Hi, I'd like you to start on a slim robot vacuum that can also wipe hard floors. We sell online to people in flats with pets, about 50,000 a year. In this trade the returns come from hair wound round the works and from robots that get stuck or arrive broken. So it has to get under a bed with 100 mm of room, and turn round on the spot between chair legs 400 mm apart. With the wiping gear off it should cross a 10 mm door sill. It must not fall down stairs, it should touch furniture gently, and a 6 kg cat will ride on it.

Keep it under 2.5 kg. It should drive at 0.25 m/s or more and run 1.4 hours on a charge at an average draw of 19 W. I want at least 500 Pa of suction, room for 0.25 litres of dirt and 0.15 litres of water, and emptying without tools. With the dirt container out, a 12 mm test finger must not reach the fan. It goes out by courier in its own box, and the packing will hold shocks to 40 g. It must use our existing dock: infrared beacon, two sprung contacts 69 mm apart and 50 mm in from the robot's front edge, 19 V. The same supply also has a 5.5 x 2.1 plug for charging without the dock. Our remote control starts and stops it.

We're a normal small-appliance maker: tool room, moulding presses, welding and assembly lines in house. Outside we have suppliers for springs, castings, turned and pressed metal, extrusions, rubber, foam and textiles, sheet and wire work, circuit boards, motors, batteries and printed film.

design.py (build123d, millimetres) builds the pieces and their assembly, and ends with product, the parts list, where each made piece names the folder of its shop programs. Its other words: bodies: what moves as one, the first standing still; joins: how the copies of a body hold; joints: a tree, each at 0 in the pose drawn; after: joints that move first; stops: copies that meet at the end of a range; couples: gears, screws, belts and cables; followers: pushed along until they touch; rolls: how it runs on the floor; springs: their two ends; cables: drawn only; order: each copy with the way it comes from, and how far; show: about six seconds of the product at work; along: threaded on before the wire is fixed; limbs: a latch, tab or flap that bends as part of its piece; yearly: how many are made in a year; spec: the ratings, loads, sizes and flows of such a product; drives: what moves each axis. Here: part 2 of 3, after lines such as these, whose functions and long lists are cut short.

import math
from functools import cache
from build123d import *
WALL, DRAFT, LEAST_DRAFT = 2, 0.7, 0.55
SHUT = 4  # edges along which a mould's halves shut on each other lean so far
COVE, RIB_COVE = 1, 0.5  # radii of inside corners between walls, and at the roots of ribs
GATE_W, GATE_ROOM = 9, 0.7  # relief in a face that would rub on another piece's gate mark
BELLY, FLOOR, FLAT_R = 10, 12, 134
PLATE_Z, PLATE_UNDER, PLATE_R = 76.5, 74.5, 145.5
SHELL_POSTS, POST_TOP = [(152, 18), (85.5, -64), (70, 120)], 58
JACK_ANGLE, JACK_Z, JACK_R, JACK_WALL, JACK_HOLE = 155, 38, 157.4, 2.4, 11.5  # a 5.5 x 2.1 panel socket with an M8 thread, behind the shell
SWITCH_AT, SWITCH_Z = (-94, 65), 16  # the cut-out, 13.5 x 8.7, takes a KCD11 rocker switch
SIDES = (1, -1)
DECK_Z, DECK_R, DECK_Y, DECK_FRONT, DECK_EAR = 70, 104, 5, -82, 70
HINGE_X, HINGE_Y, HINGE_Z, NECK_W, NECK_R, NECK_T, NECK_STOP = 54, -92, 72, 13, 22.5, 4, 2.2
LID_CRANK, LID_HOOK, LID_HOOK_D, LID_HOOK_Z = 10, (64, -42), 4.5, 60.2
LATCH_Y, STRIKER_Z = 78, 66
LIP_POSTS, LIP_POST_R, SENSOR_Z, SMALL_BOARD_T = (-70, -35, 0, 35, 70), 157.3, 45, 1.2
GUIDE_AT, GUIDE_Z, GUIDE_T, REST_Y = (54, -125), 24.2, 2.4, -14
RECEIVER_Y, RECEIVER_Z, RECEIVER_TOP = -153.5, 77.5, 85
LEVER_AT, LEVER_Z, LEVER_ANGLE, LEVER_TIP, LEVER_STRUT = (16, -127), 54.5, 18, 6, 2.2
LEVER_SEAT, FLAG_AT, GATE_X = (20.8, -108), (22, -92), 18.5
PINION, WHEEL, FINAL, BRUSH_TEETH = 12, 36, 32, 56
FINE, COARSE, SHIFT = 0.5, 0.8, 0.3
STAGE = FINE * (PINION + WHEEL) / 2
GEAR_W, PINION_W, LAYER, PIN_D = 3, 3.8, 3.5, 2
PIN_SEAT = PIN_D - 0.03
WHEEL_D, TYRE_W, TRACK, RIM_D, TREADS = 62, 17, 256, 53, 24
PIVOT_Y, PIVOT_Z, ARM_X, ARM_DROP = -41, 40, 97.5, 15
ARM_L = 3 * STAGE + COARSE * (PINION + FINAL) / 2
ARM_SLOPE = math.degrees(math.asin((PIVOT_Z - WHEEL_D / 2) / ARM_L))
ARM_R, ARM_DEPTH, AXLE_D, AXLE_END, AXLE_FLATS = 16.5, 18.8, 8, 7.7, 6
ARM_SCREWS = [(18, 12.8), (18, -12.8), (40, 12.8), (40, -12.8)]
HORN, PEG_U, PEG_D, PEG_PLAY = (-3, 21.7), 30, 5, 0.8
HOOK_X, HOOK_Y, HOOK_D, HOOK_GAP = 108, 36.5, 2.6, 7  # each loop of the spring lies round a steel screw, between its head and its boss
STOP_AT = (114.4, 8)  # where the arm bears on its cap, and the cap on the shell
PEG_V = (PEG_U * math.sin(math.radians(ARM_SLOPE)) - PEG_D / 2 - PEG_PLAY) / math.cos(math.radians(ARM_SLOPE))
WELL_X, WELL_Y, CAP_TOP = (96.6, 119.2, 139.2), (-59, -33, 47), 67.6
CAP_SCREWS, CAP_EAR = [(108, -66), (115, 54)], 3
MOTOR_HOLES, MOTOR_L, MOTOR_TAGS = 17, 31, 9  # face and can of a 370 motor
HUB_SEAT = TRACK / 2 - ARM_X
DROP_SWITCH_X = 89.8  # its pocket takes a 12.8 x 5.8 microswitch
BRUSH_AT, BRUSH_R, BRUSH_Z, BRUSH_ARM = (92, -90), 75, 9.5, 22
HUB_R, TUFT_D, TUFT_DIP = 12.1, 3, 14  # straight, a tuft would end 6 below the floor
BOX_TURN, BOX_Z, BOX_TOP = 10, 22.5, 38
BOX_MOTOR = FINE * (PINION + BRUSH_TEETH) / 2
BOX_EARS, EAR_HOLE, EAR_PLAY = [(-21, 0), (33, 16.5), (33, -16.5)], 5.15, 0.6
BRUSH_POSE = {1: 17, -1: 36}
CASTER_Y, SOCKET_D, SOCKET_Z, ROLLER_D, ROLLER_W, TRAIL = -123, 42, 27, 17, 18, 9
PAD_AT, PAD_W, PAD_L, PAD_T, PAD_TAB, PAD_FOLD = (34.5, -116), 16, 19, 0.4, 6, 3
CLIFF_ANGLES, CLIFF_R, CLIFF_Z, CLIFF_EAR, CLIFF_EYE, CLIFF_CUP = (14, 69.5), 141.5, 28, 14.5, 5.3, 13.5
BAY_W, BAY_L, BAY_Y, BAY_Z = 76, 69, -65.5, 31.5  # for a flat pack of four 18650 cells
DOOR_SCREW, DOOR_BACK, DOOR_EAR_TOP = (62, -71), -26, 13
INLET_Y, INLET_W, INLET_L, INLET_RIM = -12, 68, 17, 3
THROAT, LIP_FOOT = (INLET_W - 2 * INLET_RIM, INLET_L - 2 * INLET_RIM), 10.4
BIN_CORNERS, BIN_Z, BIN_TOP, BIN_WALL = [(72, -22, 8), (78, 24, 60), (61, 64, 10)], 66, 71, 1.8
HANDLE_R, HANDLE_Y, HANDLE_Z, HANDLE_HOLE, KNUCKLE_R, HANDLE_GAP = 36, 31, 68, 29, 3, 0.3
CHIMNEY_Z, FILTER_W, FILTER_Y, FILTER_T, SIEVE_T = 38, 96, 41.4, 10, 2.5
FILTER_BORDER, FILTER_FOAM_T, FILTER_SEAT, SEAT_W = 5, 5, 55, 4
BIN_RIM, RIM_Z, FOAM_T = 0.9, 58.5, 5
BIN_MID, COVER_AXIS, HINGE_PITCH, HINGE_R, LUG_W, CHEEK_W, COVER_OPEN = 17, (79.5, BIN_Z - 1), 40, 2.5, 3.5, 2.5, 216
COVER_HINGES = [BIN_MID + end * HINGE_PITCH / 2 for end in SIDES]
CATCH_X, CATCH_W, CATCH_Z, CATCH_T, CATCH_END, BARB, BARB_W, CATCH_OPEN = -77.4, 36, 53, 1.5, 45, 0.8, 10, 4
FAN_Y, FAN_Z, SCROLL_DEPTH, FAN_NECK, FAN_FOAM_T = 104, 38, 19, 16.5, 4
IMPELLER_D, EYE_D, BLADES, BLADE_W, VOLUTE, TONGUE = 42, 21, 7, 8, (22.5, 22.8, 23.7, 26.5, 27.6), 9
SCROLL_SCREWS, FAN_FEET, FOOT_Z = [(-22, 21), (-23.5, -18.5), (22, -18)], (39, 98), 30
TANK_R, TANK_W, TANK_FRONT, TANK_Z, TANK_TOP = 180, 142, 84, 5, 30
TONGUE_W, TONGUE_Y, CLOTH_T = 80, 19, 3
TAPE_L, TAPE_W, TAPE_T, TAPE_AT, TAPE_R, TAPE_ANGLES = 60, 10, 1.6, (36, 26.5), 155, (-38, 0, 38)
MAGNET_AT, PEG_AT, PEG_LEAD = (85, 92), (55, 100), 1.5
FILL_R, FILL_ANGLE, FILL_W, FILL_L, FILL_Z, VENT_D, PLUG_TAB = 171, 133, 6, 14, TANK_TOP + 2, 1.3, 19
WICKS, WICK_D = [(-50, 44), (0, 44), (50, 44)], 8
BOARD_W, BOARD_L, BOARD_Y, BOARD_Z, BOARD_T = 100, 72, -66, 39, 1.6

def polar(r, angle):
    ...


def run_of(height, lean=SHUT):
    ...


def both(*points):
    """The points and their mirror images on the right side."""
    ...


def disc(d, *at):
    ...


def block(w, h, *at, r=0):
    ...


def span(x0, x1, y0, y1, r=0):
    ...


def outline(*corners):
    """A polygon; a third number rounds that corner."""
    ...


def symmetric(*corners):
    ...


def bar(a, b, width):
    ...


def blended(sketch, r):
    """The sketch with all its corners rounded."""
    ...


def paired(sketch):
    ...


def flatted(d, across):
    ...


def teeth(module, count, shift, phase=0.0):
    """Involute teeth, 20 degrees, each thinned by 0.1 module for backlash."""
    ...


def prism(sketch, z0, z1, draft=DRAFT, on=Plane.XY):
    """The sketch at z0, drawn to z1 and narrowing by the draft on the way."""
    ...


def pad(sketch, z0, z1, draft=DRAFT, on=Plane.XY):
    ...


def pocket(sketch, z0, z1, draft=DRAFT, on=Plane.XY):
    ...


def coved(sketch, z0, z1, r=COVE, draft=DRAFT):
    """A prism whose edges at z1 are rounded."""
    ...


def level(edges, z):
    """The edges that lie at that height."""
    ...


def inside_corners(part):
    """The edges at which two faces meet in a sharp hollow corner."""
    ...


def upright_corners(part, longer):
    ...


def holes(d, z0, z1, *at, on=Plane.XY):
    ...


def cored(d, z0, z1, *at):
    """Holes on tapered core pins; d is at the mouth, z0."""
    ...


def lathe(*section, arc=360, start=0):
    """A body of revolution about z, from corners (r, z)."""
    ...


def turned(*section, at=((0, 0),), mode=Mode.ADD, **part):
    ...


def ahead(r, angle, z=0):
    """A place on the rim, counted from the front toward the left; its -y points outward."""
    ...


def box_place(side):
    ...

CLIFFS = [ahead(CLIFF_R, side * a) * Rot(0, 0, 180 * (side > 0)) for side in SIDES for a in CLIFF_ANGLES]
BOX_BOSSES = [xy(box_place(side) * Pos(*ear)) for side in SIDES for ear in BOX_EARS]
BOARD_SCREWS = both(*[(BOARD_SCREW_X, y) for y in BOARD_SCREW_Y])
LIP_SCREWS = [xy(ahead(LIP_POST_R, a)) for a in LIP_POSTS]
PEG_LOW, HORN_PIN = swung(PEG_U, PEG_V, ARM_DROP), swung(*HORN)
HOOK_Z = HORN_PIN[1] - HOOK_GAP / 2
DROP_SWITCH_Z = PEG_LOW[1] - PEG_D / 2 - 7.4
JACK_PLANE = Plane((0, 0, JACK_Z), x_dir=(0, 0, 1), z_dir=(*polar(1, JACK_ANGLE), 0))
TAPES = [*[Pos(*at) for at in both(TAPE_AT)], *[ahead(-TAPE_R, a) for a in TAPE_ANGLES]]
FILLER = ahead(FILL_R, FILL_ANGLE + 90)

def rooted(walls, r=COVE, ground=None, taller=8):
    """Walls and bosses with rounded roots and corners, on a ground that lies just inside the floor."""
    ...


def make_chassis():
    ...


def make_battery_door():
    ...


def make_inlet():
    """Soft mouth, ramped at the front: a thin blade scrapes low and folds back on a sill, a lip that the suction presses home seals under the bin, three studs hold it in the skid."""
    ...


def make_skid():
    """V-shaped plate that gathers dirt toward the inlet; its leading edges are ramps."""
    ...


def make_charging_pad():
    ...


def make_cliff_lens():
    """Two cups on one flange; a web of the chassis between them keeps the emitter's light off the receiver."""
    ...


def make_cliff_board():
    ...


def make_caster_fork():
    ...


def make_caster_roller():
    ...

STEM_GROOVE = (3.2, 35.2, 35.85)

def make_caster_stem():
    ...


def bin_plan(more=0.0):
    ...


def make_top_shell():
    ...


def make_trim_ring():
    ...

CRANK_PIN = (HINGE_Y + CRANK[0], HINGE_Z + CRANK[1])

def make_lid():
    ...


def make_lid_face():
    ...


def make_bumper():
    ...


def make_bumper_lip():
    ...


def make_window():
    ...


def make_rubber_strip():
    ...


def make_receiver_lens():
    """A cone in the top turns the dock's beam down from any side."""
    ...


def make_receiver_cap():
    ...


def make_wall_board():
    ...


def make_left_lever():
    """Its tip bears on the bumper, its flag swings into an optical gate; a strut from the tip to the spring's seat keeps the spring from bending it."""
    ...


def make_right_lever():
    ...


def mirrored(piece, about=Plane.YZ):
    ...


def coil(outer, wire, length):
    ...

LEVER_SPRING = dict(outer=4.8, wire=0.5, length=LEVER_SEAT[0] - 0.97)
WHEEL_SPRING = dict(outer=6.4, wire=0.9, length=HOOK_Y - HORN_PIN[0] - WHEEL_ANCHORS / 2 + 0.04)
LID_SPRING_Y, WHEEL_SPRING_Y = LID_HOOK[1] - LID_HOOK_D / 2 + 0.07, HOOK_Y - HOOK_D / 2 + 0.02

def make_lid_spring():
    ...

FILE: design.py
def make_lever_spring():
    return coil(**LEVER_SPRING)


def make_wheel_spring():
    return coil(**WHEEL_SPRING)


# ---- Gears
def make_motor_pinion():
    with BuildPart() as p:
        pad(teeth(FINE, PINION, SHIFT), 0, PINION_W, 0)
        holes(PIN_D - 0.06, 0, PINION_W)
    return p.part


def cluster(module, width):
    with BuildPart() as p:
        pad(teeth(FINE, WHEEL, -SHIFT, 0.5), 0, GEAR_W, 0)
        pad(teeth(module, PINION, SHIFT), GEAR_W, GEAR_W + width, 0)
        holes(PIN_D + 0.12, 0, GEAR_W + width)
    return p.part


def make_first_gear():
    return cluster(FINE, PINION_W)


def make_second_gear():
    return cluster(FINE, PINION_W)


def make_third_gear():
    return cluster(COARSE, 5.6)


def make_axle_gear():
    """Last wheel of the train, in one with the axle; two tapered flats drive the hub, so that its screw carries no torque."""
    with BuildPart() as p:
        pad(teeth(COARSE, FINAL, -SHIFT, 0.5), 13.5, 18.5, 0)
        pocket(disc(19.5) - disc(10), 13.5, 16.2, 3)
        pad(disc(6.05), 13.5, 8.5, LEAST_DRAFT)
        pad(disc(AXLE_D - 0.05), 18.5, 27.3, LEAST_DRAFT)
        pad(flatted(AXLE_END, AXLE_FLATS), 27.3, 34, LEAST_DRAFT)
        pocket(disc(3.2), 8.5, 23)
        cored(2.2, 34, 23)
    return p.part


# ---- Swing arm: x along the arm from the pivot, z outboard
def arm_plan(less=0.0):
    return bar((0, 0), (ARM_L, 0), 2 * (ARM_R - less))


GEAR_PINS, PIN_FEET = [(STAGE * k, 0) for k in (1, 2, 3)], (1.2, 1.2, 3.6)


def make_left_swing_arm():
    with BuildPart() as p:
        pad(arm_plan(-0.25), 0, ARM_DEPTH)
        add(coved(blended(arm_plan(1.8) - disc(5, *ARM_SCREWS), 0.6 + COVE), ARM_DEPTH, WALL), mode=Mode.SUBTRACT)
        # sleeve that holds the motor and is the inner pivot
        pad(disc(31), 0, -1, 1)
        pad(disc(28), -1, -5, 1)
        add(coved(disc(24.8), -5, 0, draft=1), mode=Mode.SUBTRACT)
        holes(6.5, 0, WALL)
        holes(3.2, 0, WALL, (0, MOTOR_HOLES / 2), (0, -MOTOR_HOLES / 2))
        # seats for gear pins and axle
        for k, pin in enumerate(GEAR_PINS):
            pad(disc(4.5, pin), 1, 2.85 + k * LAYER)
        for pin, foot in zip(GEAR_PINS, PIN_FEET):
            cored(PIN_D + 0.2, 11, foot, pin)
        pad(disc(9.6, (ARM_L, 0)), 1, 13.3)
        fillet([level(p.edges(), WALL).sort_by_distance((*at, WALL))[0] for at in (*GEAR_PINS[1:], (ARM_L, 0))], COVE)
        cored(6.25, 13.3, 8, (ARM_L, 0))
        add(coved(disc(5.6, (ARM_L, 0)), 8, WALL), mode=Mode.SUBTRACT)
        cored(1.85, ARM_DEPTH, 4, *ARM_SCREWS)
        # spring horn and stop peg
        pad(outline((HORN[0] - 7, 13), (HORN[0] + 10, 15), (HORN[0] + 1.5, HORN[1] + 2.6, 2), (HORN[0] - 3, HORN[1] + 2.6, 2)) - arm_plan(1), 0, 3, 0)
        boss = HOOK_X - ARM_X - HOOK_GAP / 2
        pad(disc(5.8, HORN) + span(HORN[0] - 1, HORN[0] + 1, ARM_R - 0.5, HORN[1]), 0, boss, LEAST_DRAFT)
        cored(2.25, boss, 0, HORN)
        pad(disc(PEG_D, (PEG_U, PEG_V)), 0, -9.5, LEAST_DRAFT)
        cored(2.2, -9.5, 0, (PEG_U, PEG_V))
    return p.part


def make_right_swing_arm():
    return mirrored(make_left_swing_arm(), Plane.XZ)


def make_arm_cover():
    face = ARM_DEPTH + WALL
    with BuildPart() as p:
        pad(arm_plan(), ARM_DEPTH, face, 0)
        pad((arm_plan(1.9) - arm_plan(3)) & span(-20, 12, -20, 20), ARM_DEPTH, ARM_DEPTH - 1.5, 0)
        pad(disc(12), face, face + 1, 0)
        pad(disc(AXLE_D), face + 1, 25.5, LEAST_DRAFT)
        pocket(disc(4.4), ARM_DEPTH, 23.8)
        for k, pin in enumerate(GEAR_PINS[:2]):
            pad(disc(4.8, pin), ARM_DEPTH, 9.95 + k * LAYER)
        cored(PIN_D + 0.24, 9, 19.6, *GEAR_PINS[:2])
        pad(disc(5.4, GEAR_PINS[2]), face, 23.2)
        cored(PIN_D + 0.1, ARM_DEPTH, 22, GEAR_PINS[2])
        pad(disc(15, (ARM_L, 0)), face, 27)
        holes(10.9, 24, 21, (ARM_L, 0))
        pocket(disc(11.2, (ARM_L, 0)), 27, 24, 2.5)
        holes(AXLE_D + 0.4, ARM_DEPTH, 27, (ARM_L, 0))
        holes(2.4, ARM_DEPTH, face, *ARM_SCREWS)
    return p.part


def hood(more, top, radius):
    """Two rounded boxes, one over the arm and one over the tyre."""
    (x0, x1, x2), (y0, y1, y2) = WELL_X, WELL_Y
    over_arm = prism(span(x0 - more, x1 + more, y0 - more, y2 + more, r=4 + more), PIVOT_Z, top)
    over_tyre = prism(span(x1 - 12, x2 + more, y1 - more, y2 + more - 0.3, r=4 + more), PIVOT_Z, top - 0.6)
    return [box.fillet(radius, box.edges().group_by(Axis.Z)[-1]) for box in over_arm + over_tyre]


def cap_room():
    return hood(0.35, CAP_TOP - 1.8, 1.7)


def saddles():
    """Seats for the arm's two pivots, half in the chassis and half in the cap."""
    at = (PIVOT_Y, PIVOT_Z)
    return prism(disc(28.3, at), WELL_X[0] - 3, WELL_X[0] + 1, 0, Plane.YZ) + prism(disc(AXLE_D + 0.25, at), WELL_X[1] - 1, WELL_X[1] + 3, 0, Plane.YZ)


def arm_stop():
    """Crossed ribs under the roof, on which the arm bears above its axle."""
    x, y = STOP_AT
    ribs = prism(block(2.4, 12, STOP_AT) + span(x, WELL_X[1] - 1, y - 1.2, y + 1.2), CAP_TOP - 1, PIVOT_Z, LEAST_DRAFT)[0]
    arm = Pos(PIVOT_Y, PIVOT_Z) * Rot(0, 0, -ARM_SLOPE) * span(0, 2 * ARM_L, -ARM_R, ARM_R + 0.045)
    return ribs - prism(arm, ARM_X, WELL_X[2], 0, Plane.YZ)[0]


def make_left_wheel_cap():
    """It closes the pivots first; the spring is then hooked on through the slot in its roof."""
    with BuildPart() as p:
        add(hood(2.15, CAP_TOP, 3.5))
        for (x, y), wall in zip(CAP_SCREWS, (WELL_Y[0] - 1, WELL_Y[2] + 1)):
            end = y + math.copysign(4, y)
            pad(span(x - 5.5, x + 5.5, end, wall - math.copysign(2, y), r=1.5), PIVOT_Z, PIVOT_Z + CAP_EAR, 0)
            slope = prism(outline((wall, PIVOT_Z), (end, PIVOT_Z), (end, PIVOT_Z + CAP_EAR), (wall, PIVOT_Z + 20)), x - 6, x + 6, 0, Plane.YZ)[0]
            add([rib & slope for rib in prism(block(1.9, 30, (x - 4, y), (x + 4, y)), PIVOT_Z + 1, CAP_TOP, LEAST_DRAFT)])
        add(cap_room() + saddles(), mode=Mode.SUBTRACT)
        add(arm_stop())
        fillet(upright_corners(p.part, 14), RIB_COVE)
        pocket(span(HOOK_X - 4, HOOK_X + 4, HORN_PIN[0] - 5, HOOK_Y + 5, r=2), CAP_TOP, CAP_TOP - WALL, 0)
        holes(2.9, PIVOT_Z, PIVOT_Z + CAP_EAR, *CAP_SCREWS)
    return p.part


def make_right_wheel_cap():
    return mirrored(make_left_wheel_cap())


def hub_core():
    """The inboard side of the hub, up to the middle of its web."""
    return lathe((0, -1), (RIM_D / 2 - 1, -1), (RIM_D / 2 - 1, TYRE_W / 2 - 1), (10.3, TYRE_W / 2 - 1), (8.3, 4.5), (0, 4.5))


@cache
def make_wheel_hub():
    half, r = TYRE_W / 2, RIM_D / 2
    with BuildPart() as p:
        turned((0, -3.2), (6, -3.2), (6.2, 3.5, COVE), (9, 3.5), (11, half - 2), (r - 2.1, half - 2, COVE), (r - 1.9, -half), (r - 0.15, -half), (r, -1), (r + 0.8, -1), (r + 0.8, 1), (r, 1), (r - 0.15, half), (9.6, half), (7.6, 5.5), (0, 5.5))
        with PolarLocations(r, 8) as keys:
            spots = list(keys.locations)
        pocket(block(2.4, 4, *[s * Pos(1.2, 0) for s in spots]), -1, 1, 0)
        pad(block(14.6, 1.3, *[Rot(0, 0, 60 * k) * Pos(17.6, 0) for k in range(6)]), half - 1, 0.5, 1)
        fillet(inside_corners(p.part).filter_by(lambda e: 9 < math.hypot(*tuple(e @ 0.5)[:2]) < r - 1), RIB_COVE)
        pocket(flatted(AXLE_END + 0.04, AXLE_FLATS + 0.04), -3.2, 3.5, LEAST_DRAFT)
        holes(2.9, 0, half)
    return p.part


def make_tyre():
    """Two rows of blocks, half a pitch apart."""
    half, r = TYRE_W / 2, WHEEL_D / 2
    with BuildPart() as p:
        turned((RIM_D / 2 - 1, -half), (r - 0.15, -half, 1), (r, 0), (r - 0.15, half, 1), (RIM_D / 2 - 1, half))
        for end in SIDES:
            pocket(block(4, 2.8, *[Rot(0, 0, (k + 0.5 + end / 4) * 360 / TREADS) * Pos(r + 0.4, 0) for k in range(TREADS)]), end * half, 0, 1)
        add(make_wheel_hub(), mode=Mode.SUBTRACT)
    return p.part


def make_encoder_board():
    """Its tab is well rounded, so that it swings clear under the lid spring's keeper screw."""
    with BuildPart() as p:
        pad(disc(24) + span(-6, 6, 0, 17.5, r=3), 0, SMALL_BOARD_T, 0)
        holes(7, 0, SMALL_BOARD_T)
        holes(2, 0, SMALL_BOARD_T, (0, MOTOR_TAGS), (0, -MOTOR_TAGS))
    return p.part


# ---- Side brush drive: about the brush's axis, x toward the motor
BOX_PINS = [(BOX_MOTOR, 0), (BOX_MOTOR + STAGE, 0)]
BOX_FLOOR = BOX_Z + WALL


def box_plan(less=0.0):
    return bar((0, 0), (BOX_MOTOR, 0), 2 * (17.2 - less)) + bar((BOX_MOTOR, 0), BOX_PINS[1], 2 * (12 - less))


def box_flange():
    return box_plan() + bar(BOX_EARS[0], (0, 0), 8.4) + bar(BOX_EARS[1], (24, 8), 8.4) + bar(BOX_EARS[2], (24, -8), 8.4)


def make_brush_gear_base():
    with BuildPart() as p:
        pad(box_flange(), BOX_Z, BOX_FLOOR, 0)
        pad(disc(12), BOX_Z, 16.8)
        pad(disc(5, *BOX_PINS), BOX_Z, 19.8, 0)
        pad(disc(5, BOX_PINS[1]), BOX_FLOOR, 28)
        cored(AXLE_D + 0.15, BOX_FLOOR, 16)
        holes(PIN_SEAT, 19, 28, *BOX_PINS)
        # the near ear's hole locates it, a slot in one far ear keeps it from turning, and the third hole is clear
        near, slotted, clear = (Vector(ear) for ear in BOX_EARS)
        along = (slotted - near).normalized() * EAR_PLAY / 2
        holes(EAR_HOLE, BOX_Z, BOX_FLOOR, near)
        pocket(bar(tuple(slotted - along), tuple(slotted + along), EAR_HOLE), BOX_Z, BOX_FLOOR, 0)
        holes(EAR_HOLE + EAR_PLAY, BOX_Z, BOX_FLOOR, clear)
    return p.part


def make_brush_gear_case():
    ceiling = BOX_TOP - WALL
    with BuildPart() as p:
        pad(box_flange(), BOX_FLOOR, BOX_FLOOR + 2.5, 0)
        add(coved(box_plan(), BOX_FLOOR + 2.5, BOX_TOP, COVE + 1.8, 1))
        add(coved(box_plan(1.8), BOX_FLOOR, ceiling, draft=1), mode=Mode.SUBTRACT)
        pad(disc(8.4), ceiling, 28.6)
        fillet(level(p.edges(), ceiling).sort_by_distance((0, 0, ceiling))[0], COVE)
        cored(5.25, 28, ceiling)
        pad(disc(5, BOX_PINS[1]), ceiling, 35.15, 0)
        holes(PIN_D + 0.05, 35, 37, BOX_PINS[1])
        holes(6.5, ceiling, BOX_TOP, BOX_PINS[0])
        holes(2.7, ceiling, BOX_TOP, (BOX_MOTOR, MOTOR_HOLES / 2), (BOX_MOTOR, -MOTOR_HOLES / 2))
        holes(2.9, BOX_FLOOR, BOX_FLOOR + 3, *BOX_EARS)
    return p.part


def make_brush_gear():
    with BuildPart() as p:
        pad(teeth(FINE, BRUSH_TEETH, -SHIFT, 0.5), 24.7, 27.7, 0)
        pocket(disc(22) - disc(10), 27.7, 26.7, 3)
        pad(disc(8), 27.7, 28.3, 0)
        pad(disc(5.05), 28.3, 33, LEAST_DRAFT)
        pad(disc(AXLE_D - 0.05), 24.7, 16.3, LEAST_DRAFT)
        pad(flatted(AXLE_END, AXLE_FLATS), 16.3, 10.5, LEAST_DRAFT)
        pocket(disc(2.6), 33, 21)
        cored(2.2, 10.5, 21)
    return p.part


def tuft_axis(turn=0):
    """Its z runs out along an arm, from the hub's rim toward the floor."""
    return Plane(Rot(0, 0, turn) * Pos(HUB_R, 0, BRUSH_Z) * Rot(0, 90 + TUFT_DIP, 0))


def make_brush_hub():
    with BuildPart() as p:
        turned((4.6, 5.6), (12, 5.6, 3.5), (HUB_R, BRUSH_Z), (12, 15), (10.2, 15), (10, 10.5), (6.2, 10.5), (6, 16.3), (0, 16.3), (0, 8.5), (4.4, 8.5))
        for turn in (0, 120, 240):
            add(prism(disc(6), -1.2, 12, 2, tuft_axis(turn))[0] & prism(Rot(0, 0, turn) * span(0, BRUSH_ARM, -5, 5), 0, 20, 0)[0])
            holes(TUFT_D, 1, 13, on=tuft_axis(turn))
        pocket(disc(18.4) - disc(12.4), 10.5, 8.6, 3)
        pocket(flatted(AXLE_END + 0.04, AXLE_FLATS + 0.04), 16.3, 10.5, LEAST_DRAFT)
        holes(2.9, 5, 11)
    return p.part


def make_tuft():
    axis = tuft_axis()
    with BuildPart() as p:
        pad(disc(TUFT_D), 1, 13.4, 0, axis)
        for k in range(-4, 5):
            root = axis.from_local_coords((0.1 - 0.25 * (k % 2), 0.17 * k, 12))
            way = axis.z_dir.rotate(Axis.Z, 1.6 * k)
            end = Vector(*polar(BRUSH_R - 0.4 * (k % 2), 1.25 * k), 0.72 + 0.9 * (k % 2))
            add(Solid.sweep(Face(Wire.make_circle(0.7, Plane(root, z_dir=way))), Edge.make_tangent_arc(root, way, end)))
    return p.part


# ---- Fan: z along its axis, from the motor's face toward the bin; y is up
def volute(more=0.0, mouth=34):
    """Three arcs that grow from the tongue to the outlet."""
    r = [v + more for v in VOLUTE]
    tongue = TONGUE - more
    with BuildSketch() as s:
        with BuildLine():
            start = (math.sqrt(r[0] ** 2 - tongue**2), tongue)
            ThreePointArc(start, polar(r[1], -20), (0, -r[2]))
            ThreePointArc((0, -r[2]), polar((r[2] + r[3]) / 2, -135), (-r[3], 0))
            ThreePointArc((-r[3], 0), polar((r[3] + r[4]) / 2, 135), (0, r[4]))
            Polyline((0, r[4]), (mouth, r[4]), (mouth, tongue), start)
        make_face()
        fillet(s.vertices().filter_by(lambda v: v.X < 1), 15)
    return s.sketch


def scroll_lugs():
    return [bar(at, (0.8 * at[0], 0.8 * at[1]), 5.4) for at in SCROLL_SCREWS]


def make_fan_scroll():
    foot = FOOT_Z - FAN_Z
    with BuildPart() as p:
        pad(volute(2) + scroll_lugs(), 0, SCROLL_DEPTH)
        fillet(inside_corners(p.part), COVE)
        pad(span(-FAN_FEET[0] - 4.5, FAN_FEET[0] + 4.5, foot - 0.03, foot + 2.6), 0, 11, LEAST_DRAFT)
        add(coved(volute(0, 38), SCROLL_DEPTH, WALL), mode=Mode.SUBTRACT)
        pocket(paired(bar((FAN_FEET[0], FAN_Y - FAN_FEET[1]), (FAN_FEET[0], 14), 2.9)), -foot + 1, -foot - 4, 0, Plane.XZ)
        holes(10.1, 0, WALL)
        holes(2.7, 0, WALL, (8, 0), (-8, 0))
        cored(1.85, SCROLL_DEPTH, 3, *SCROLL_SCREWS)
    return p.part


NECK_END = Pos(0, 0, SCROLL_DEPTH + WALL + FAN_NECK) * Rot(-DRAFT, 0, 0)


def make_fan_cover():
    """The neck's end leans with the bin's wall, so that the gasket is squeezed evenly; a cross in its mouth keeps fingers out."""
    face = SCROLL_DEPTH + WALL
    with BuildPart() as p:
        pad(volute(1.8) + scroll_lugs(), SCROLL_DEPTH, face, 0)
        pad(disc(31.6), face, face + FAN_NECK + 1)
        fillet(level(inside_corners(p.part), face), COVE)
        pocket(disc(EYE_D + 4), SCROLL_DEPTH, face + FAN_NECK + 1)
        pad(block(EYE_D + 6, 1.4) + block(1.4, EYE_D + 6), face + FAN_NECK + 0.5, face + FAN_NECK - 4, 1)
        pocket(disc(34), 0, 2, 0, Plane(NECK_END))
        holes(2.4, SCROLL_DEPTH, face, *SCROLL_SCREWS)
    return p.part


SHROUD, SHROUD_RING = [(IMPELLER_D / 2, 6 + BLADE_W), (EYE_D / 2, 9.4 + BLADE_W)], SCROLL_DEPTH + 1.3


def make_impeller():
    """Backward-curved blades, 16 degrees at the eye and 18 at the rim."""
    (rim, low), (eye, high) = SHROUD
    with BuildSketch() as blade:
        with BuildLine():
            inner = ThreePointArc(polar(eye, 0), polar(14.6, 47), polar(rim - 1.35, 88))
            outer = ThreePointArc(polar(eye + 1.35, 0), polar(15.95, 46), polar(rim - 0.05, 86))
            Line(inner @ 0, outer @ 0)
            Line(inner @ 1, outer @ 1)
        make_face()
    with BuildPart() as p:
        turned((0, 4.6), (rim + 2, 4.6), (rim + 2, 6), (5, 6), (2.8, 8.5), (2.6, 12), (0, 12))
        for k in range(BLADES):
            pad(Rot(0, 0, k * 360 / BLADES) * blade.sketch, 5.5, high)
        fillet(level(p.edges(), 6).filter_by(lambda e: 20 < e.length < 30), 0.7)
        turned((rim, 4), (rim, low), (eye, high), (eye, high + 1), (rim + 3, high + 1), (rim + 3, 4), mode=Mode.SUBTRACT)
        holes(2.265, 4, 9)
        cored(2.6, 12, 9)
    return p.part


def make_impeller_shroud():
    (rim, low), (eye, high) = SHROUD
    with BuildPart() as p:
        turned((rim, low), (rim, low + 1.2), (eye + 1.55, high + 0.7), (eye + 1.5, SHROUD_RING), (eye - 0.05, SHROUD_RING), (eye, high))
    return p.part


def make_fan_gasket():
    with BuildPart() as p:
        pad(disc(32) - disc(24), 0, FAN_FOAM_T, 0)
    return p.part


# ---- Bin
def bin_room():
    return coved(bin_plan(-BIN_WALL), BIN_Z, FLOOR + BIN_WALL)


def bin_throat():
    return prism(block(*THROAT, (0, INLET_Y), r=2), CHIMNEY_Z, FLOOR)


def bin_outlet():
    return prism(disc(EYE_D + 3.8, (0, FAN_Z)), -86, -60, 1, Plane.XZ)


def make_bin():
    floor, half = FLOOR + BIN_WALL, FILTER_W / 2
    with BuildPart() as p:
        pad(bin_plan(), BIN_Z, FLOOR)
        pad(bin_plan(BIN_RIM), BIN_Z, RIM_Z)
        # on the right a ledge for the cover's catch, on the left two lugs for its hinge pins
        pad(span(CATCH_X, -70, BIN_MID - BARB_W / 2 - 2, BIN_MID + BARB_W / 2 + 2), BIN_Z, CATCH_Z)
        lug = disc(2 * HINGE_R, COVER_AXIS) + outline((70, BIN_Z), (70, 60), (COVER_AXIS[0], COVER_AXIS[1] - HINGE_R + 0.1), (COVER_AXIS[0], BIN_Z))
        for y in COVER_HINGES:
            pad(lug - disc(PIN_SEAT, COVER_AXIS), -y - LUG_W / 2, -y + LUG_W / 2, 0, Plane.XZ)
        # a lead-in that rides past the fan's gasket
        pocket(outline((61.7, FLOOR), (63.6, FLOOR), (63.6, FLOOR + 2.7)), -18, 18, 0, Plane.YZ)
        add(bin_room(), mode=Mode.SUBTRACT)
        # chimney that the flap closes
        chimney = prism(span(-THROAT[0] / 2 - 2.2, THROAT[0] / 2 + 2.2, -20.6, INLET_Y + THROAT[1] / 2 + 2.2, r=1), floor - 0.5, CHIMNEY_Z)
        add(rooted(chimney, ground=prism(block(80, 50), floor - 1, floor - 0.02, 0)[0]) & prism(bin_plan(-1), FLOOR, BIN_Z, 0)[0])
        # grooves for sieve and filter: their sides run into the rear wall, and the filter's gasket bears on their rear flanges and on a sill
        front, seat, wall = FILTER_Y - SIEVE_T, FILTER_SEAT, BIN_CORNERS[2][1] - 0.8
        groove = span(half, half + 2.4, front - 2.4, wall) + span(half - 3, half + 1, front - 2.4, front)
        pad(paired(groove) + span(-half, half, seat, seat + 2.4), floor - 0.5, BIN_Z, LEAST_DRAFT)
        pocket(span(SEAT_W - half, half - SEAT_W, seat - 1, seat + 3.4), floor + SEAT_W, BIN_Z, -LEAST_DRAFT)
        # their corners are rounded, but for those at the floor in which the filter stands
        corners = inside_corners(p.part).filter_by(lambda e: (e @ 0.5).Y > 30 and (e @ 0.5).Z < RIM_Z - 1 and abs((e @ 0.5).X) < half + 3)
        fillet(corners.filter_by(lambda e: (e @ 0.5).Y > seat + 1 or abs((e @ 0.5).X) > half + 2), COVE)
        fillet(upright_corners(p.part, 50), RIB_COVE)
        pocket(outline((seat, BIN_Z - 2.6), (seat + 1.1, BIN_Z), (seat, BIN_Z)), -half, half, 0, Plane.YZ)
        add(bin_throat() + bin_outlet(), mode=Mode.SUBTRACT)
    return p.part


def handle_plan(more=0.0, back=HANDLE_Y):
    centre = HANDLE_Y - 9
    return (disc(2 * (HANDLE_R + more), (0, centre)) & span(-50, 50, -30, centre)) + span(-HANDLE_R - more, HANDLE_R + more, centre, back)


HANDLE_PINS = both((HANDLE_R + 1.3, HANDLE_Y))
COVER_UNDER = HANDLE_Z + 1.1


HANDLE_BACK = HANDLE_Y + KNUCKLE_R + HANDLE_GAP


def skirt_gaps():
    """The cover's skirt leaves room for the catch and for the bin's lugs."""
    catch = prism(span(CATCH_X - 3, -68, BIN_MID - CATCH_W / 2 - 1.2, BIN_MID + CATCH_W / 2 + 1.2), COVER_UNDER, BIN_Z - 5, -SHUT)
    return catch + prism(block(16, LUG_W + 0.5, *[(76, y) for y in COVER_HINGES]), BIN_Z - 5, COVER_UNDER, 0)


def cover_pockets():
    """The window over the barb, and the slots in which the handle's pins lie."""
    flared = prism(block(6, BARB_W + 0.2, (CATCH_X + BARB - 2.8, BIN_MID)), CATCH_Z - 0.15, BIN_TOP, 1 - SHUT)[0]
    window = flared & prism(span(CATCH_X - 0.55, -70, 0, 2 * BIN_MID), BIN_TOP, CATCH_Z - 0.15, LEAST_DRAFT)[0]
    return [window] + prism(block(2.4, PIN_D + 0.25, *HANDLE_PINS), BIN_TOP, HANDLE_Z - 1.1, LEAST_DRAFT)


def catch_line(out):
    """A line down the catch, so far out from its inner face; it flares at the bottom, for the thumb."""
    return [(CATCH_X - 0.2 - out, COVER_UNDER + 0.3), (CATCH_X - 0.4 - out, CATCH_Z - 3.5), (CATCH_X - 2.9 - out, CATCH_END)]


def make_bin_cover():
    """It is hinged on the left; on the right one thumb catch hooks under the bin's ledge, and a ramp closes it."""
    with BuildPart() as p:
        pad(bin_plan(2.4), BIN_Z - 1, BIN_TOP, 1)
        fillet(p.edges().group_by(Axis.Z)[-1], 1.2)
        add(coved(bin_plan(BIN_RIM + 0.25), BIN_Z - 1, COVER_UNDER, draft=1), mode=Mode.SUBTRACT)
        # two cheeks at each hinge
        cheek = disc(2 * HINGE_R, COVER_AXIS) + outline((70, COVER_AXIS[1]), (COVER_AXIS[0] + 1.7, COVER_AXIS[1]), (COVER_AXIS[0] + 1.7, COVER_AXIS[1] + 1.7), (76, BIN_TOP - 0.4), (70, BIN_TOP - 0.4))
        inside = prism(bin_plan(BIN_RIM + 0.4), BIN_Z - 4, COVER_UNDER + 0.1, 0)[0]
        for y in COVER_HINGES:
            add(prism(cheek - disc(PIN_D + 0.25, COVER_AXIS), -y - LUG_W / 2 - 0.25 - CHEEK_W, -y + LUG_W / 2 + 0.25 + CHEEK_W, 0, Plane.XZ)[0] - inside)
        add(skirt_gaps(), mode=Mode.SUBTRACT)
        pocket(block(8, LUG_W + 0.5, *[(COVER_AXIS[0] + 1.2, y) for y in COVER_HINGES]), COVER_UNDER, BIN_TOP, 0)
        # the catch
        inner, outer = catch_line(0), catch_line(CATCH_T)
        tongue = outline((-70, BIN_TOP), (-70, COVER_UNDER), (inner[0][0], COVER_UNDER), *inner[1:], *outer[:0:-1], (outer[0][0], BIN_TOP, 1.2))
        pad(tongue, -BIN_MID - CATCH_W / 2, -BIN_MID + CATCH_W / 2, 0, Plane.XZ)
        tip = CATCH_X + 0.15 + BARB
        pad(outline((CATCH_X - 1, CATCH_Z - 0.15), (tip, CATCH_Z - 0.15), (tip, CATCH_Z - 0.8), (CATCH_X - 0.5, CATCH_Z - 3.4), (CATCH_X - 1, CATCH_Z - 3.4)), -BIN_MID - BARB_W / 2, -BIN_MID + BARB_W / 2, 0, Plane.XZ)
        # recess for the handle, with the seats of its pins
        pad(handle_plan(2.2, HANDLE_BACK + 1.9), COVER_UNDER + 0.5, 63, 1)
        fillet(level(inside_corners(p.part), COVER_UNDER).filter_by(lambda e: abs((e @ 0.5).X) < 45 and -20 < (e @ 0.5).Y < 45), COVE)
        add(coved(handle_plan(0.4, HANDLE_BACK), BIN_TOP, 64.8, RIB_COVE, 1), mode=Mode.SUBTRACT)
        # relief for the handle's gate mark
        pocket(block(GATE_W / 2, 2 * GATE_ROOM, (0, handle_plan(0.1).bounding_box().min.Y)), BIN_TOP, HANDLE_Z - 0.5, 1)
        pad(block(12, 2, (0, -10)), 64, HANDLE_Z, 1)
        add(cover_pockets(), mode=Mode.SUBTRACT)
    return p.part


def make_bin_handle():
    with BuildPart() as p:
        pad(handle_plan(), HANDLE_Z, HANDLE_Z + KNUCKLE_R, 0)
        axis = disc(2 * KNUCKLE_R, (HANDLE_Y, HANDLE_Z))
        pad(axis & span(HANDLE_Y, HANDLE_Y + 5, HANDLE_Z, BIN_TOP), -HANDLE_R, HANDLE_R, 0, Plane.YZ)
        for side in SIDES:
            pad(axis, side * (HANDLE_R - 8), side * HANDLE_R, 0, Plane.YZ)
            holes(PIN_SEAT, side * (HANDLE_R - 6.5), side * HANDLE_R, (HANDLE_Y, HANDLE_Z), on=Plane.YZ)
        turned((0, HANDLE_Z), (HANDLE_HOLE / 2 - 0.5, HANDLE_Z), (HANDLE_HOLE / 2 - 0.4, BIN_TOP - 0.8), (HANDLE_HOLE / 2 + 0.4, BIN_TOP), (0, BIN_TOP), at=[(0, 10)], mode=Mode.SUBTRACT)
    return p.part


def make_bin_gasket():
    """It seals the rim and the filter's top, and hugs the handle's recess, where it closes the slots of the pins."""
    with BuildPart() as p:
        pad(bin_plan(-0.6) - handle_plan(1.4, HANDLE_BACK + 1.1), COVER_UNDER, COVER_UNDER - FOAM_T, 0)
    return p.part


FLAP_T, FLAP_Y, FLAP_ROOT, FLAP_OPEN = 0.5, (-19.7, -4.8), INLET_Y - THROAT[1] / 2, 50


def make_flap():
    with BuildPart() as p:
        pad(span(-32.6, 32.6, *FLAP_Y, r=1), CHIMNEY_Z, CHIMNEY_Z + FLAP_T, 0)
    return p.part


FILTER_H = BIN_Z - FLOOR - BIN_WALL


def make_filter_gasket():
    """It seals the filter's sides and foot, and presses filter and sieve forward, so that they stay in when the bin is tipped."""
    with BuildPart() as p:
        pad(block(FILTER_W - 0.2, FILTER_H) - block(FILTER_W - 0.2 - 2 * FILTER_BORDER, FILTER_H + 2, (0, FILTER_BORDER + 1), r=1), 0, FILTER_FOAM_T, 0)
    return p.part


SIEVE_FOOT, SIEVE_PITCH = SIEVE_T - 0.3, 29
SIEVE_HEAD = SIEVE_FOOT + run_of(FILTER_H, 2 * LEAST_DRAFT)


def sieve_windows():
    return prism(block(26, FILTER_H - 10, (0, 0), *both((SIEVE_PITCH, 0)), r=2), 0, SIEVE_HEAD)

def make_sieve_frame():
    """It is a wedge that takes up the grooves' draft, so that the filter's gasket is squeezed evenly."""
    foot, head = SIEVE_FOOT, SIEVE_HEAD
    with BuildPart() as p:
        pad(block(FILTER_W - 1, FILTER_H, r=1), 0, head)
        pocket(outline((-FILTER_H / 2, foot), (FILTER_H / 2, head), (-FILTER_H / 2, head)), -FILTER_W, FILTER_W, 0, Plane.YZ)
        add(sieve_windows(), mode=Mode.SUBTRACT)
    return p.part


def make_sieve_mesh():
    with BuildPart() as p:
        pad(block(FILTER_W - 2, FILTER_H - 2, r=1), -0.3, 0, 0)
    return p.part


# ---- Tank and mop
def mop_plan(more=0.0):
    corner = math.sqrt((TANK_R + more) ** 2 - (TANK_W + more) ** 2)
    with BuildSketch() as s:
        add(disc(2 * (TANK_R + more)) & symmetric((TONGUE_W + more, TONGUE_Y - more, 8), (TONGUE_W + more, TANK_FRONT - 3 - more, 4), (TANK_W + more, TANK_FRONT - 3 - more, 10), (TANK_W + more, 200)))
        fillet([v for v in s.vertices() if abs(v.Y - corner) < 0.1], 12)
    return s.sketch


def tank_body(wall):
    """A crescent that follows the chassis' chamfer, and a low gallery that leads forward to the wicks."""
    w, foot, cove = wall, TANK_Z - bool(wall), [COVE] * bool(wall)
    crescent = lathe(
        (136 + w, foot), (136.1 + w, 10.3 - 0.7 * w, *cove), (159.2 + 0.5 * w, 18.6 - 0.9 * w), (165.4 + w, 23 - 0.5 * w), (165.6 + w, TANK_TOP - w, *cove),
        (TANK_R - 5.5 - 0.4 * w, TANK_TOP - w, 4), (TANK_R + 1 - w, TANK_TOP - 4.5 - 0.6 * w), (TANK_R + 1 - w, foot), arc=140, start=20,
    )
    ends = prism(mop_plan(-0.9 - w) & span(-150, 150, TANK_FRONT + w, 200), foot, TANK_TOP + 1, 1.5)[0]
    bevels = prism(symmetric((TANK_W + 3 - w, 0), (TANK_W + 3 - w, 21 - w), (TANK_W - 15, TANK_TOP + 1 - 1.1 * w)), -60, -200, 0, Plane.XZ)[0]
    gallery = span(-62 + w, 62 - w, 34 + w, 54 - w, r=6 - w) + span(-14 + w, 14 - w, 45, 142)
    return [crescent & ends & bevels, *(coved(gallery, foot, 9.6 - w, 0.6, 2) if wall else prism(gallery, foot, 9.6, 2))]


def filler_plan(more=0.0):
    return bar(((FILL_W - FILL_L) / 2, 0), ((FILL_L - FILL_W) / 2, 0), FILL_W + 2 * more)


def make_tank_top():
    """The filler stands on the crescent's top, so that all the air gets out."""
    with BuildPart() as p:
        add(tank_body(0))
        pad(FILLER * filler_plan(2.2), TANK_TOP - 2.5, FILL_Z, 1)
        add(tank_body(1.7), mode=Mode.SUBTRACT)
        fillet(inside_corners(p.part).filter_by(lambda e: e.length > 200), COVE)
        fillet(inside_corners(p.part).filter_by(lambda e: abs((e @ 0.5).X) > 100 and (e @ 0.5).Z > TANK_Z + 3), RIB_COVE)
        pocket(FILLER * filler_plan(), FILL_Z, TANK_TOP - 3, 0)
    return p.part


TANK_UNDER, WICK_Z = CLOTH_T, CLOTH_T - 1


def footprint(solids):
    """What the solids cover just above the tank's base."""
    cuts = [solid & Pos(0, 0, TANK_Z + 1) * block(400, 400).face() for solid in solids]
    return Sketch() + [Pos(0, 0, -TANK_Z - 1) * face for cut in cuts for face in cut.faces()]


def make_tank_base():
    with BuildPart() as p:
        pad(mop_plan(), TANK_UNDER, TANK_Z, 0)
        # a tongue locates the top for welding
        outer, inner = (footprint(tank_body(wall)) for wall in (1.8, 2.9))
        pad(outer - inner, TANK_Z, TANK_Z + 1, 0)
        pad(paired(span(70, 71.4, 26, 104) + span(20, 100, 84, 85.4)), TANK_Z, 8, 0)
        pad(disc(13.4, *both(MAGNET_AT)), TANK_Z, BELLY)
        holes(10.1, BELLY, BELLY - 3, *both(MAGNET_AT))
        holes(7.5, BELLY - 3, TANK_Z, *both(MAGNET_AT))
        # pointed pegs find the chassis' countersunk holes from 3 aside
        turned((0, TANK_Z), (3.15, TANK_Z), (3, 13), (1.3, 16), (0, 16), at=both(PEG_AT))
        pocket(disc(3.2, *both(PEG_AT)), TANK_UNDER, 13, 1.5)
        # the tapes lie sunk, so that the cloth lies flat on the base
        pad(block(TAPE_L + 3.6, TAPE_W + 3.6, *TAPES, r=3), TANK_Z, TANK_UNDER + TAPE_T + 1.6, 0)
        pocket(block(TAPE_L + 0.4, TAPE_W + 0.4, *TAPES, r=1.4), TANK_UNDER, TANK_UNDER + TAPE_T, 0)
        pad(disc(WICK_D + 2.6, *WICKS), TANK_Z, TANK_Z + 1, 0)
        holes(WICK_D - 0.4, TANK_UNDER, TANK_Z + 1, *WICKS)
    return p.part


def make_tank_plug():
    """A tab to pull it by, and a breather that lets air in as the wicks draw."""
    with BuildPart() as p:
        pad(filler_plan(1.8) + bar((0, 0), (PLUG_TAB, 0), FILL_W), FILL_Z, FILL_Z + 1.5, 0)
        pad(disc(FILL_W - 2, (PLUG_TAB, 0)), FILL_Z + 1.5, FILL_Z + 2.1, 20)
        pad(filler_plan(0.25), FILL_Z, FILL_Z - 3.6, 0)
        pad(filler_plan(0.25), FILL_Z - 3.6, FILL_Z - 4.6, 30)
        pocket(filler_plan(-1.5), FILL_Z - 4.6, FILL_Z, 1)
        holes(VENT_D, FILL_Z, FILL_Z + 1.5)
    return p.part


def make_wick():
    with BuildPart() as p:
        pad(disc(WICK_D), WICK_Z, WICK_Z + 5, 0)
    return p.part


def wet_zone():
    return span(-TONGUE_W + 1.5, TONGUE_W - 1.5, TONGUE_Y + 1.5, 67, r=6)


def make_dry_cloth():
    with BuildPart() as p:
        pad(mop_plan(2.5) - wet_zone(), 0, CLOTH_T, 0)
    return p.part


def make_wet_cloth():
    with BuildPart() as p:
        pad(wet_zone(), 0, CLOTH_T, 0)
    return p.part


def make_main_board():
    with BuildPart() as p:
        pad(block(BOARD_W, BOARD_L, r=3), 0, BOARD_T, 0)
        holes(2.9, 0, BOARD_T, *[(x, y - BOARD_Y) for x, y in BOARD_SCREWS])
    return p.part


# ---- Bought parts
def screw(d, length, head, height, point=True, flange=0):
    with BuildPart() as p:
        tip = [(0.1 * d, -length), (d / 2, -length + 0.8 * d)] if point else [(0.38 * d, -length), (d / 2, -length + 0.12 * d)]
        turned((0, -length), *tip, (d / 2, 0), (head / 2, 0), (head / 2, 0.55 * height), (0.33 * head, height), (0, height))
        if flange:
            pad(disc(flange), 0, 0.6, 0)
        pocket(block(0.5 * head, 0.12 * head) + block(0.12 * head, 0.5 * head), height, 0.45 * height, 0)
    return p.part


def knurl(d, z0, z1):
    """The grooves of a straight knurl."""
    return prism(block(0.16, 0.1, *[Rot(0, 0, 30 * k) * Pos(d / 2, 0) for k in range(12)]), z0, z1, 0)


def dowel(length, knurled=None):
    with BuildPart() as p:
        pad(disc(PIN_D), 0, length, 0)
        chamfer(p.edges().filter_by(GeomType.CIRCLE), 0.2)
        if knurled:
            add(knurl(PIN_D, *knurled), mode=Mode.SUBTRACT)
    return p.part


def ring(outer, inner, length):
    with BuildPart() as p:
        pad(disc(outer) - disc(inner) if inner else disc(outer), 0, length, 0)
    return p.part


def motor(d, length, nose, shaft, thread, centres, tags):
    """The can, from its face at z = 0 backward, with two tapped holes and two solder tags."""
    with BuildPart() as p:
        turned((0, 1.6), (nose / 2, 1.6), (nose / 2, 0), (d / 2, 0, 1), (d / 2, -length), (3.2, -length), (3.2, -length - 1.2), (0, -length - 1.2))
        pad(block(1.6, 0.5, (0, tags), (0, -tags)), -length, -length - 3, 0)
        holes(shaft + 0.06, 2, -length - 2)
        holes(thread, 0, -4, (0, centres / 2), (0, -centres / 2))
    return p.part


def rotor(d, front, back, knurled=None):
    with BuildPart() as p:
        pad(disc(d), -back, front, 0)
        chamfer(p.edges().filter_by(GeomType.CIRCLE), 0.2)
        if knurled:
            add(knurl(d, *knurled), mode=Mode.SUBTRACT)
    return p.part


def make_battery():
    with BuildPart() as p:
        pad(block(74, 19, (0, 9.5), r=9), -33.5, 33.5, 0, Plane.XZ)
    return p.part


def make_filter():
    with BuildPart() as p:
        pad(block(FILTER_W - 0.2, FILTER_H), 0, FILTER_T, 0)
        for face, way in ((0, 1), (FILTER_T, -1)):
            pleats = [outline((x - 1.7, face), (x + 1.7, face), (x, face + way * 7.5)) for x in range(-40 + (way > 0) * 2, 41, 4)]
            add([s for pleat in pleats for s in prism(pleat, FILTER_BORDER - FILTER_H / 2, FILTER_H / 2 - FILTER_BORDER, 0, Plane.XZ)], mode=Mode.SUBTRACT)
    return p.part


def make_rocker_switch():
    """Panel face at z = 0, for a cut-out of 13.5 x 8.7."""
    with BuildPart() as p:
        pad(block(10.5, 15, r=0.8), 0, 1.5, 0)
        pad(block(8.5, 13.3), 0, -10, 0)
        pad(outline((-5.5, 1.5), (5.5, 1.5), (5.5, 4.6), (0, 2.8), (-5.5, 2.2)), -3.3, 3.3, 0, Plane.YZ)
        pad(paired(outline((6.6, -WALL), (7.2, -WALL), (6.6, -7))), -2, 2, 0, Plane.YZ)
        pad(block(3.6, 0.6, (0, -2.5), (0, 2.5)), -10, -16, 0)
    return p.part


def make_jack():
    with BuildPart() as p:
        turned((0, -13), (3.25, -13), (3.25, -8), (4, -8), (4, 0), (5, 0), (5, 2), (2.85, 2), (2.85, -7.5), (1, -7.5), (1, 0.5), (0, 0.5))
    return p.part


def make_jack_nut():
    with BuildPart() as p:
        with BuildSketch():
            RegularPolygon(6.5, 6, major_radius=False)
            Circle(4, mode=Mode.SUBTRACT)
        extrude(amount=4)
    return p.part


def make_latch():
    """The shut lid rests on its two cheeks; its sprung jaws, drawn spread, let the striker go only on a pull."""
    with BuildPart() as p:
        pad(block(11, 9, r=1), 0, 1, 0)
        pad(block(7.8, 6.8), 0, -14, 0)
        pad(block(1.4, 4, *both((4.2, 0))), 1, PLATE_UNDER - DECK_Z, 0)
        pad(paired(outline((3.8, -WALL), (4.45, -WALL), (3.8, -7))), -2, 2, 0, Plane.XZ)
        pocket(block(4.3, 4.5), 1, STRIKER_Z - DECK_Z - 0.5, 0)
    return p.part


def make_drop_switch():
    with BuildPart() as p:
        pad(block(5.8, 12.8), 0, 6.5, 0)
        pocket(block(3, 2.1), 6.5, 0.8, 0)
        holes(2, -3, 3, (-3.25, 1.5), (3.25, 1.5), on=Plane.YZ)
    return p.part


def make_drop_plunger():
    with BuildPart() as p:
        pad(block(2.9, 2), 3.8, 9.6, 0)
    return p.part


def make_gate():
    with BuildPart() as p:
        pad(block(6.2, 13), 0, 10.6, 0)
        pocket(block(7, 5), 10.6, 3, 0)
    return p.part


def make_ir_receiver():
    with BuildPart() as p:
        pad(block(5, 6), 0, 2.6, 0)
        turned((0, 2.6), (2, 2.6), (1.4, 3.5), (0, 3.8))
    return p.part


def make_e_clip():
    with BuildPart() as p:
        pad(disc(7) - disc(3.2) - outline((-1.3, 0), (1.3, 0), (2, 4), (-2, 4)), 0, 0.6, 0)
    return p.part


def make_hook_tape():
    with BuildPart() as p:
        pad(block(TAPE_L, TAPE_W, r=1.2), TANK_UNDER, TANK_UNDER + TAPE_T, 0)
    return p.part


# ---- Places
def arm_place(side, u=0.0, v=0.0, z=0.0):
    frame = Plane((side * ARM_X, PIVOT_Y, PIVOT_Z), x_dir=(0, *polar(1, -ARM_SLOPE)), z_dir=(side, 0, 0))
    return frame.location * Pos(u, v, z)


def brush_place(side):
    return box_place(side) * Rot(0, 0, BRUSH_POSE[side] * 360 / BRUSH_TEETH)


def fan_place(x=0.0, y=0.0, z=0.0):
    return Plane((0, FAN_Y, FAN_Z), x_dir=(1, 0, 0), z_dir=(0, -1, 0)).location * Pos(x, y, z)


def along_x(x, y, z, side=1):
    return Plane((x, y, z), x_dir=(0, 1, 0), z_dir=(side, 0, 0)).location


FLIP, HERE = Rot(180, 0, 0), Location()
FILTER_PLACE = Pos(0, FILTER_Y + FILTER_T, FLOOR + BIN_WALL) * Rot(90 - LEAST_DRAFT, 0, 0) * Pos(0, FILTER_H / 2, FILTER_T)

if __name__ == "__main__":
    small_screw, screw_8, shell_screw = screw(2.2, 6.5, 4.2, 1.83), screw(2.6, 8, 4.9, 2.16), screw(2.9, 9.5, 5.5, 2.41)
    screw_10, cover_screw, flange_screw = screw(2.6, 10, 4.9, 2.16), screw(2.2, 9.5, 4.2, 1.83), screw(2.6, 8, 4.9, 2.4, flange=8)
    m3_screw, m25_screw = screw(3, 5, 5.6, 2.4, False), screw(2.5, 5, 5, 2.1, False)
    pinion, first, second, third, axle = make_motor_pinion(), make_first_gear(), make_second_gear(), make_third_gear(), make_axle_gear()
    cover, hub, tyre, wheel_spring, encoder = make_arm_cover(), make_wheel_hub(), make_tyre(), make_wheel_spring(), make_encoder_board()
    wheel_motor, wheel_rotor = motor(24.4, MOTOR_L, 6.4, 2, 3, MOTOR_HOLES, MOTOR_TAGS), rotor(2, 6.6, MOTOR_L + 6, (2.8, 6.2))
    brush_motor, brush_rotor = motor(32, 19.5, 6.4, 2, 2.5, MOTOR_HOLES, 11), rotor(2, 6.2, 20, (2.6, 5.8))
    base, case, brush_gear, brush_hub, tuft = make_brush_gear_base(), make_brush_gear_case(), make_brush_gear(), make_brush_hub(), make_tuft()
    contact, lens, cliff_board, wall_board = make_charging_pad(), make_cliff_lens(), make_cliff_board(), make_wall_board()
    lever_spring, gate, switch, plunger, wick, tape = make_lever_spring(), make_gate(), make_drop_switch(), make_drop_plunger(), make_wick(), make_hook_tape()
    lid_spring, crank_screw, lid_pin = make_lid_spring(), screw(2.2, 16, 4.2, 1.83), dowel(24, (8, 16))
    keeper_screw, spring_screw, cover_pin = screw(2.2, 6.5, 4.2, 1.83, flange=6), screw(HOOK_D, 14, 4.9, 2.16), dowel(10, (3.3, 6.7))
    pin_12, pin_16, pin_18, bush, magnet, code_disc = dowel(12, (0.5, 4.5)), dowel(16, (0.5, 4.5)), dowel(18), ring(11, 8, 6), ring(10, 0, 3), ring(14, 1.96, 2.5)

    assembly = Compound(children=[
        HERE * make_chassis(),  # Chassis-1
        HERE * make_top_shell(),  # Top shell-1
        HERE * make_trim_ring(),  # Trim ring-1
        *[Pos(x, y, POST_TOP - WALL) * FLIP * shell_screw for x, y in both(*SHELL_POSTS)],  # Shell screw
        HERE * make_lid(),  # Lid-1
        HERE * make_lid_face(),  # Lid face-1
        *[along_x(s * (HINGE_X - 12), HINGE_Y, HINGE_Z, s) * lid_pin for s in SIDES],  # Lid pin
        *[along_x(s * (LID_HOOK[0] + 3.3), *CRANK_PIN, s) * crank_screw for s in SIDES],  # Crank screw
        *[Pos(s * LID_HOOK[0], LID_SPRING_Y, CRANK_PIN[1]) * Rot(90, 0, 0) * lid_spring for s in SIDES],  # Lid spring
        *[Pos(x, y, LID_HOOK_Z) * FLIP * keeper_screw for x, y in both(LID_HOOK)],  # Keeper screw
        Pos(0, LATCH_Y, DECK_Z) * make_latch(),  # Latch-1
        JACK_PLANE.location * Pos(0, 0, JACK_R) * make_jack(),  # Jack-1
        JACK_PLANE.location * Pos(0, 0, JACK_R - JACK_WALL - 4) * make_jack_nut(),  # Jack nut-1
        Pos(*SWITCH_AT, SWITCH_Z) * FLIP * make_rocker_switch(),  # Rocker switch-1
        HERE * make_bumper(),  # Bumper-1
        HERE * make_bumper_lip(),  # Bumper lip-1
        HERE * make_window(),  # Window-1
        HERE * make_rubber_strip(),  # Rubber strip-1
        Pos(0, RECEIVER_Y) * make_receiver_lens(),  # Receiver lens-1
        Pos(0, RECEIVER_Y) * make_receiver_cap(),  # Receiver cap-1
        Pos(0, RECEIVER_Y, 75.2) * make_ir_receiver(),  # Infrared receiver-1
        *[ahead(LIP_POST_R, a, SENSOR_Z) * wall_board for a in LIP_POSTS],  # Wall board
        *[Pos(x, y, SENSOR_Z - WALL) * FLIP * screw_10 for x, y in LIP_SCREWS],  # Lip screw
        *[Pos(x, y, GUIDE_Z + GUIDE_T + 0.3) * flange_screw for x, y in both(GUIDE_AT)],  # Guide screw
        HERE * make_left_lever(),  # Left lever-1
        HERE * make_right_lever(),  # Right lever-1
        *[Pos(x, y, LEVER_Z + 2.7) * flange_screw for x, y in both(LEVER_AT)],  # Lever screw
        *[along_x(s * (LEVER_SEAT[0] - LEVER_SPRING["length"]), LEVER_SEAT[1], LEVER_Z, s) * lever_spring for s in SIDES],  # Lever spring
        arm_place(1) * make_left_swing_arm(),  # Left swing arm-1
        arm_place(-1) * make_right_swing_arm(),  # Right swing arm-1
        *[arm_place(s) * cover for s in SIDES],  # Arm cover
        *[arm_place(s, u, v, ARM_DEPTH + WALL) * cover_screw for s in SIDES for u, v in ARM_SCREWS],  # Arm screw
        *[arm_place(s) * wheel_motor for s in SIDES],  # Wheel motor
        *[arm_place(s) * wheel_rotor for s in SIDES],  # Wheel rotor
        *[arm_place(s, 0, v * MOTOR_HOLES / 2, WALL) * m3_screw for s in SIDES for v in SIDES],  # Wheel motor screw
        *[arm_place(s, z=-MOTOR_L) * Rot(0, 0, 180 * (s > 0)) * FLIP * encoder for s in SIDES],  # Encoder board
        *[arm_place(s, z=-MOTOR_L - 3.5) * FLIP * code_disc for s in SIDES],  # Encoder magnet
        *[arm_place(s, z=2.6) * pinion for s in SIDES],  # Motor pinion
        *[arm_place(s, *GEAR_PINS[0], 3) * first for s in SIDES],  # First gear
        *[arm_place(s, *GEAR_PINS[1], 3 + LAYER) * second for s in SIDES],  # Second gear
        *[arm_place(s, *GEAR_PINS[2], 3 + 2 * LAYER) * third for s in SIDES],  # Third gear
        *[arm_place(s, *pin, foot) * pin_18 for s in SIDES for pin, foot in zip(GEAR_PINS, PIN_FEET)],  # Gear pin
        *[arm_place(s, ARM_L) * axle for s in SIDES],  # Axle gear
        *[arm_place(s, ARM_L, 0, 21) * bush for s in SIDES],  # Axle bush
        *[arm_place(s, ARM_L, 0, HUB_SEAT) * hub for s in SIDES],  # Wheel hub
        *[arm_place(s, ARM_L, 0, HUB_SEAT) * tyre for s in SIDES],  # Tyre
        *[arm_place(s, ARM_L, 0, HUB_SEAT + 5.5) * flange_screw for s in SIDES],  # Wheel screw
        *[Pos(s * HOOK_X, WHEEL_SPRING_Y, HORN_PIN[1]) * Rot(90, 0, 0) * wheel_spring for s in SIDES],  # Wheel spring
        *[along_x(s * (HOOK_X + HOOK_GAP / 2), *HORN_PIN, s) * spring_screw for s in SIDES],  # Horn screw
        *[Pos(s * HOOK_X, HOOK_Y, HOOK_Z + HOOK_GAP) * spring_screw for s in SIDES],  # Anchor screw
        HERE * make_left_wheel_cap(),  # Left wheel cap-1
        HERE * make_right_wheel_cap(),  # Right wheel cap-1
        *[Pos(x, y, PIVOT_Z + CAP_EAR) * screw_10 for x, y in both(*CAP_SCREWS)],  # Cap screw
        *[Pos(s * DROP_SWITCH_X, PEG_LOW[0], DROP_SWITCH_Z) * switch for s in SIDES],  # Drop switch
        *[Pos(s * DROP_SWITCH_X, PEG_LOW[0], DROP_SWITCH_Z) * plunger for s in SIDES],  # Drop plunger
        *[box_place(s) * base for s in SIDES],  # Brush gear base
        *[box_place(s) * case for s in SIDES],  # Brush gear case
        *[Pos(x, y, BOX_FLOOR + 2.5) * screw_8 for x, y in BOX_BOSSES],  # Gear case screw
        *[box_place(s) * Pos(BOX_MOTOR, 0, BOX_TOP) * FLIP * brush_motor for s in SIDES],  # Brush motor
        *[box_place(s) * Pos(BOX_MOTOR, 0, BOX_TOP) * FLIP * brush_rotor for s in SIDES],  # Brush rotor
        *[box_place(s) * Pos(BOX_MOTOR, v * MOTOR_HOLES / 2, BOX_TOP - WALL) * FLIP * m25_screw for s in SIDES for v in SIDES],  # Brush motor screw
        *[box_place(s) * Pos(BOX_MOTOR, 0, 35.6) * FLIP * pinion for s in SIDES],  # Motor pinion
        *[box_place(s) * Pos(*BOX_PINS[1], 35) * FLIP * first for s in SIDES],  # First gear
        *[box_place(s) * Pos(*BOX_PINS[0], 35 - LAYER) * FLIP * second for s in SIDES],  # Second gear
        *[box_place(s) * Pos(*BOX_PINS[0], 19.6) * pin_12 for s in SIDES],  # Short pin
        *[box_place(s) * Pos(*BOX_PINS[1], 20.8) * pin_16 for s in SIDES],  # Long pin
        *[brush_place(s) * brush_gear for s in SIDES],  # Brush gear
        *[brush_place(s) * brush_hub for s in SIDES],  # Brush hub
        *[brush_place(s) * Rot(0, 0, 120 * k) * tuft for s in SIDES for k in range(3)],  # Tuft
        *[brush_place(s) * Pos(0, 0, 8.5) * FLIP * flange_screw for s in SIDES],  # Brush screw
        Pos(0, CASTER_Y) * make_caster_fork(),  # Caster fork-1
        Pos(0, CASTER_Y) * make_caster_stem(),  # Caster stem-1
        Pos(0, CASTER_Y, STEM_GROOVE[1]) * make_e_clip(),  # Caster clip-1
        along_x(0, CASTER_Y + TRAIL, ROLLER_D / 2) * make_caster_roller(),  # Caster roller-1
        along_x(-15, CASTER_Y + TRAIL, ROLLER_D / 2) * dowel(30, (25.5, 29.5)),  # Roller pin-1
        *[Pos(x, y, BELLY) * contact for x, y in both(PAD_AT)],  # Charging pad
        *[c * Pos(0, 0, CLIFF_Z) * lens for c in CLIFFS],  # Cliff lens
        *[c * Pos(0, 0, CLIFF_Z + 1.2 + SMALL_BOARD_T) * FLIP * cliff_board for c in CLIFFS],  # Cliff board
        *[c * Pos(CLIFF_EAR, 0, CLIFF_Z + 1.2 + SMALL_BOARD_T) * small_screw for c in CLIFFS],  # Cliff screw
        Pos(0, BAY_Y, FLOOR) * make_battery(),  # Battery-1
        HERE * make_battery_door(),  # Battery door-1
        *[Pos(x, y, 12.4) * FLIP * screw_8 for x, y in both(DOOR_SCREW)],  # Door screw
        HERE * make_inlet(),  # Inlet-1
        HERE * make_skid(),  # Skid-1
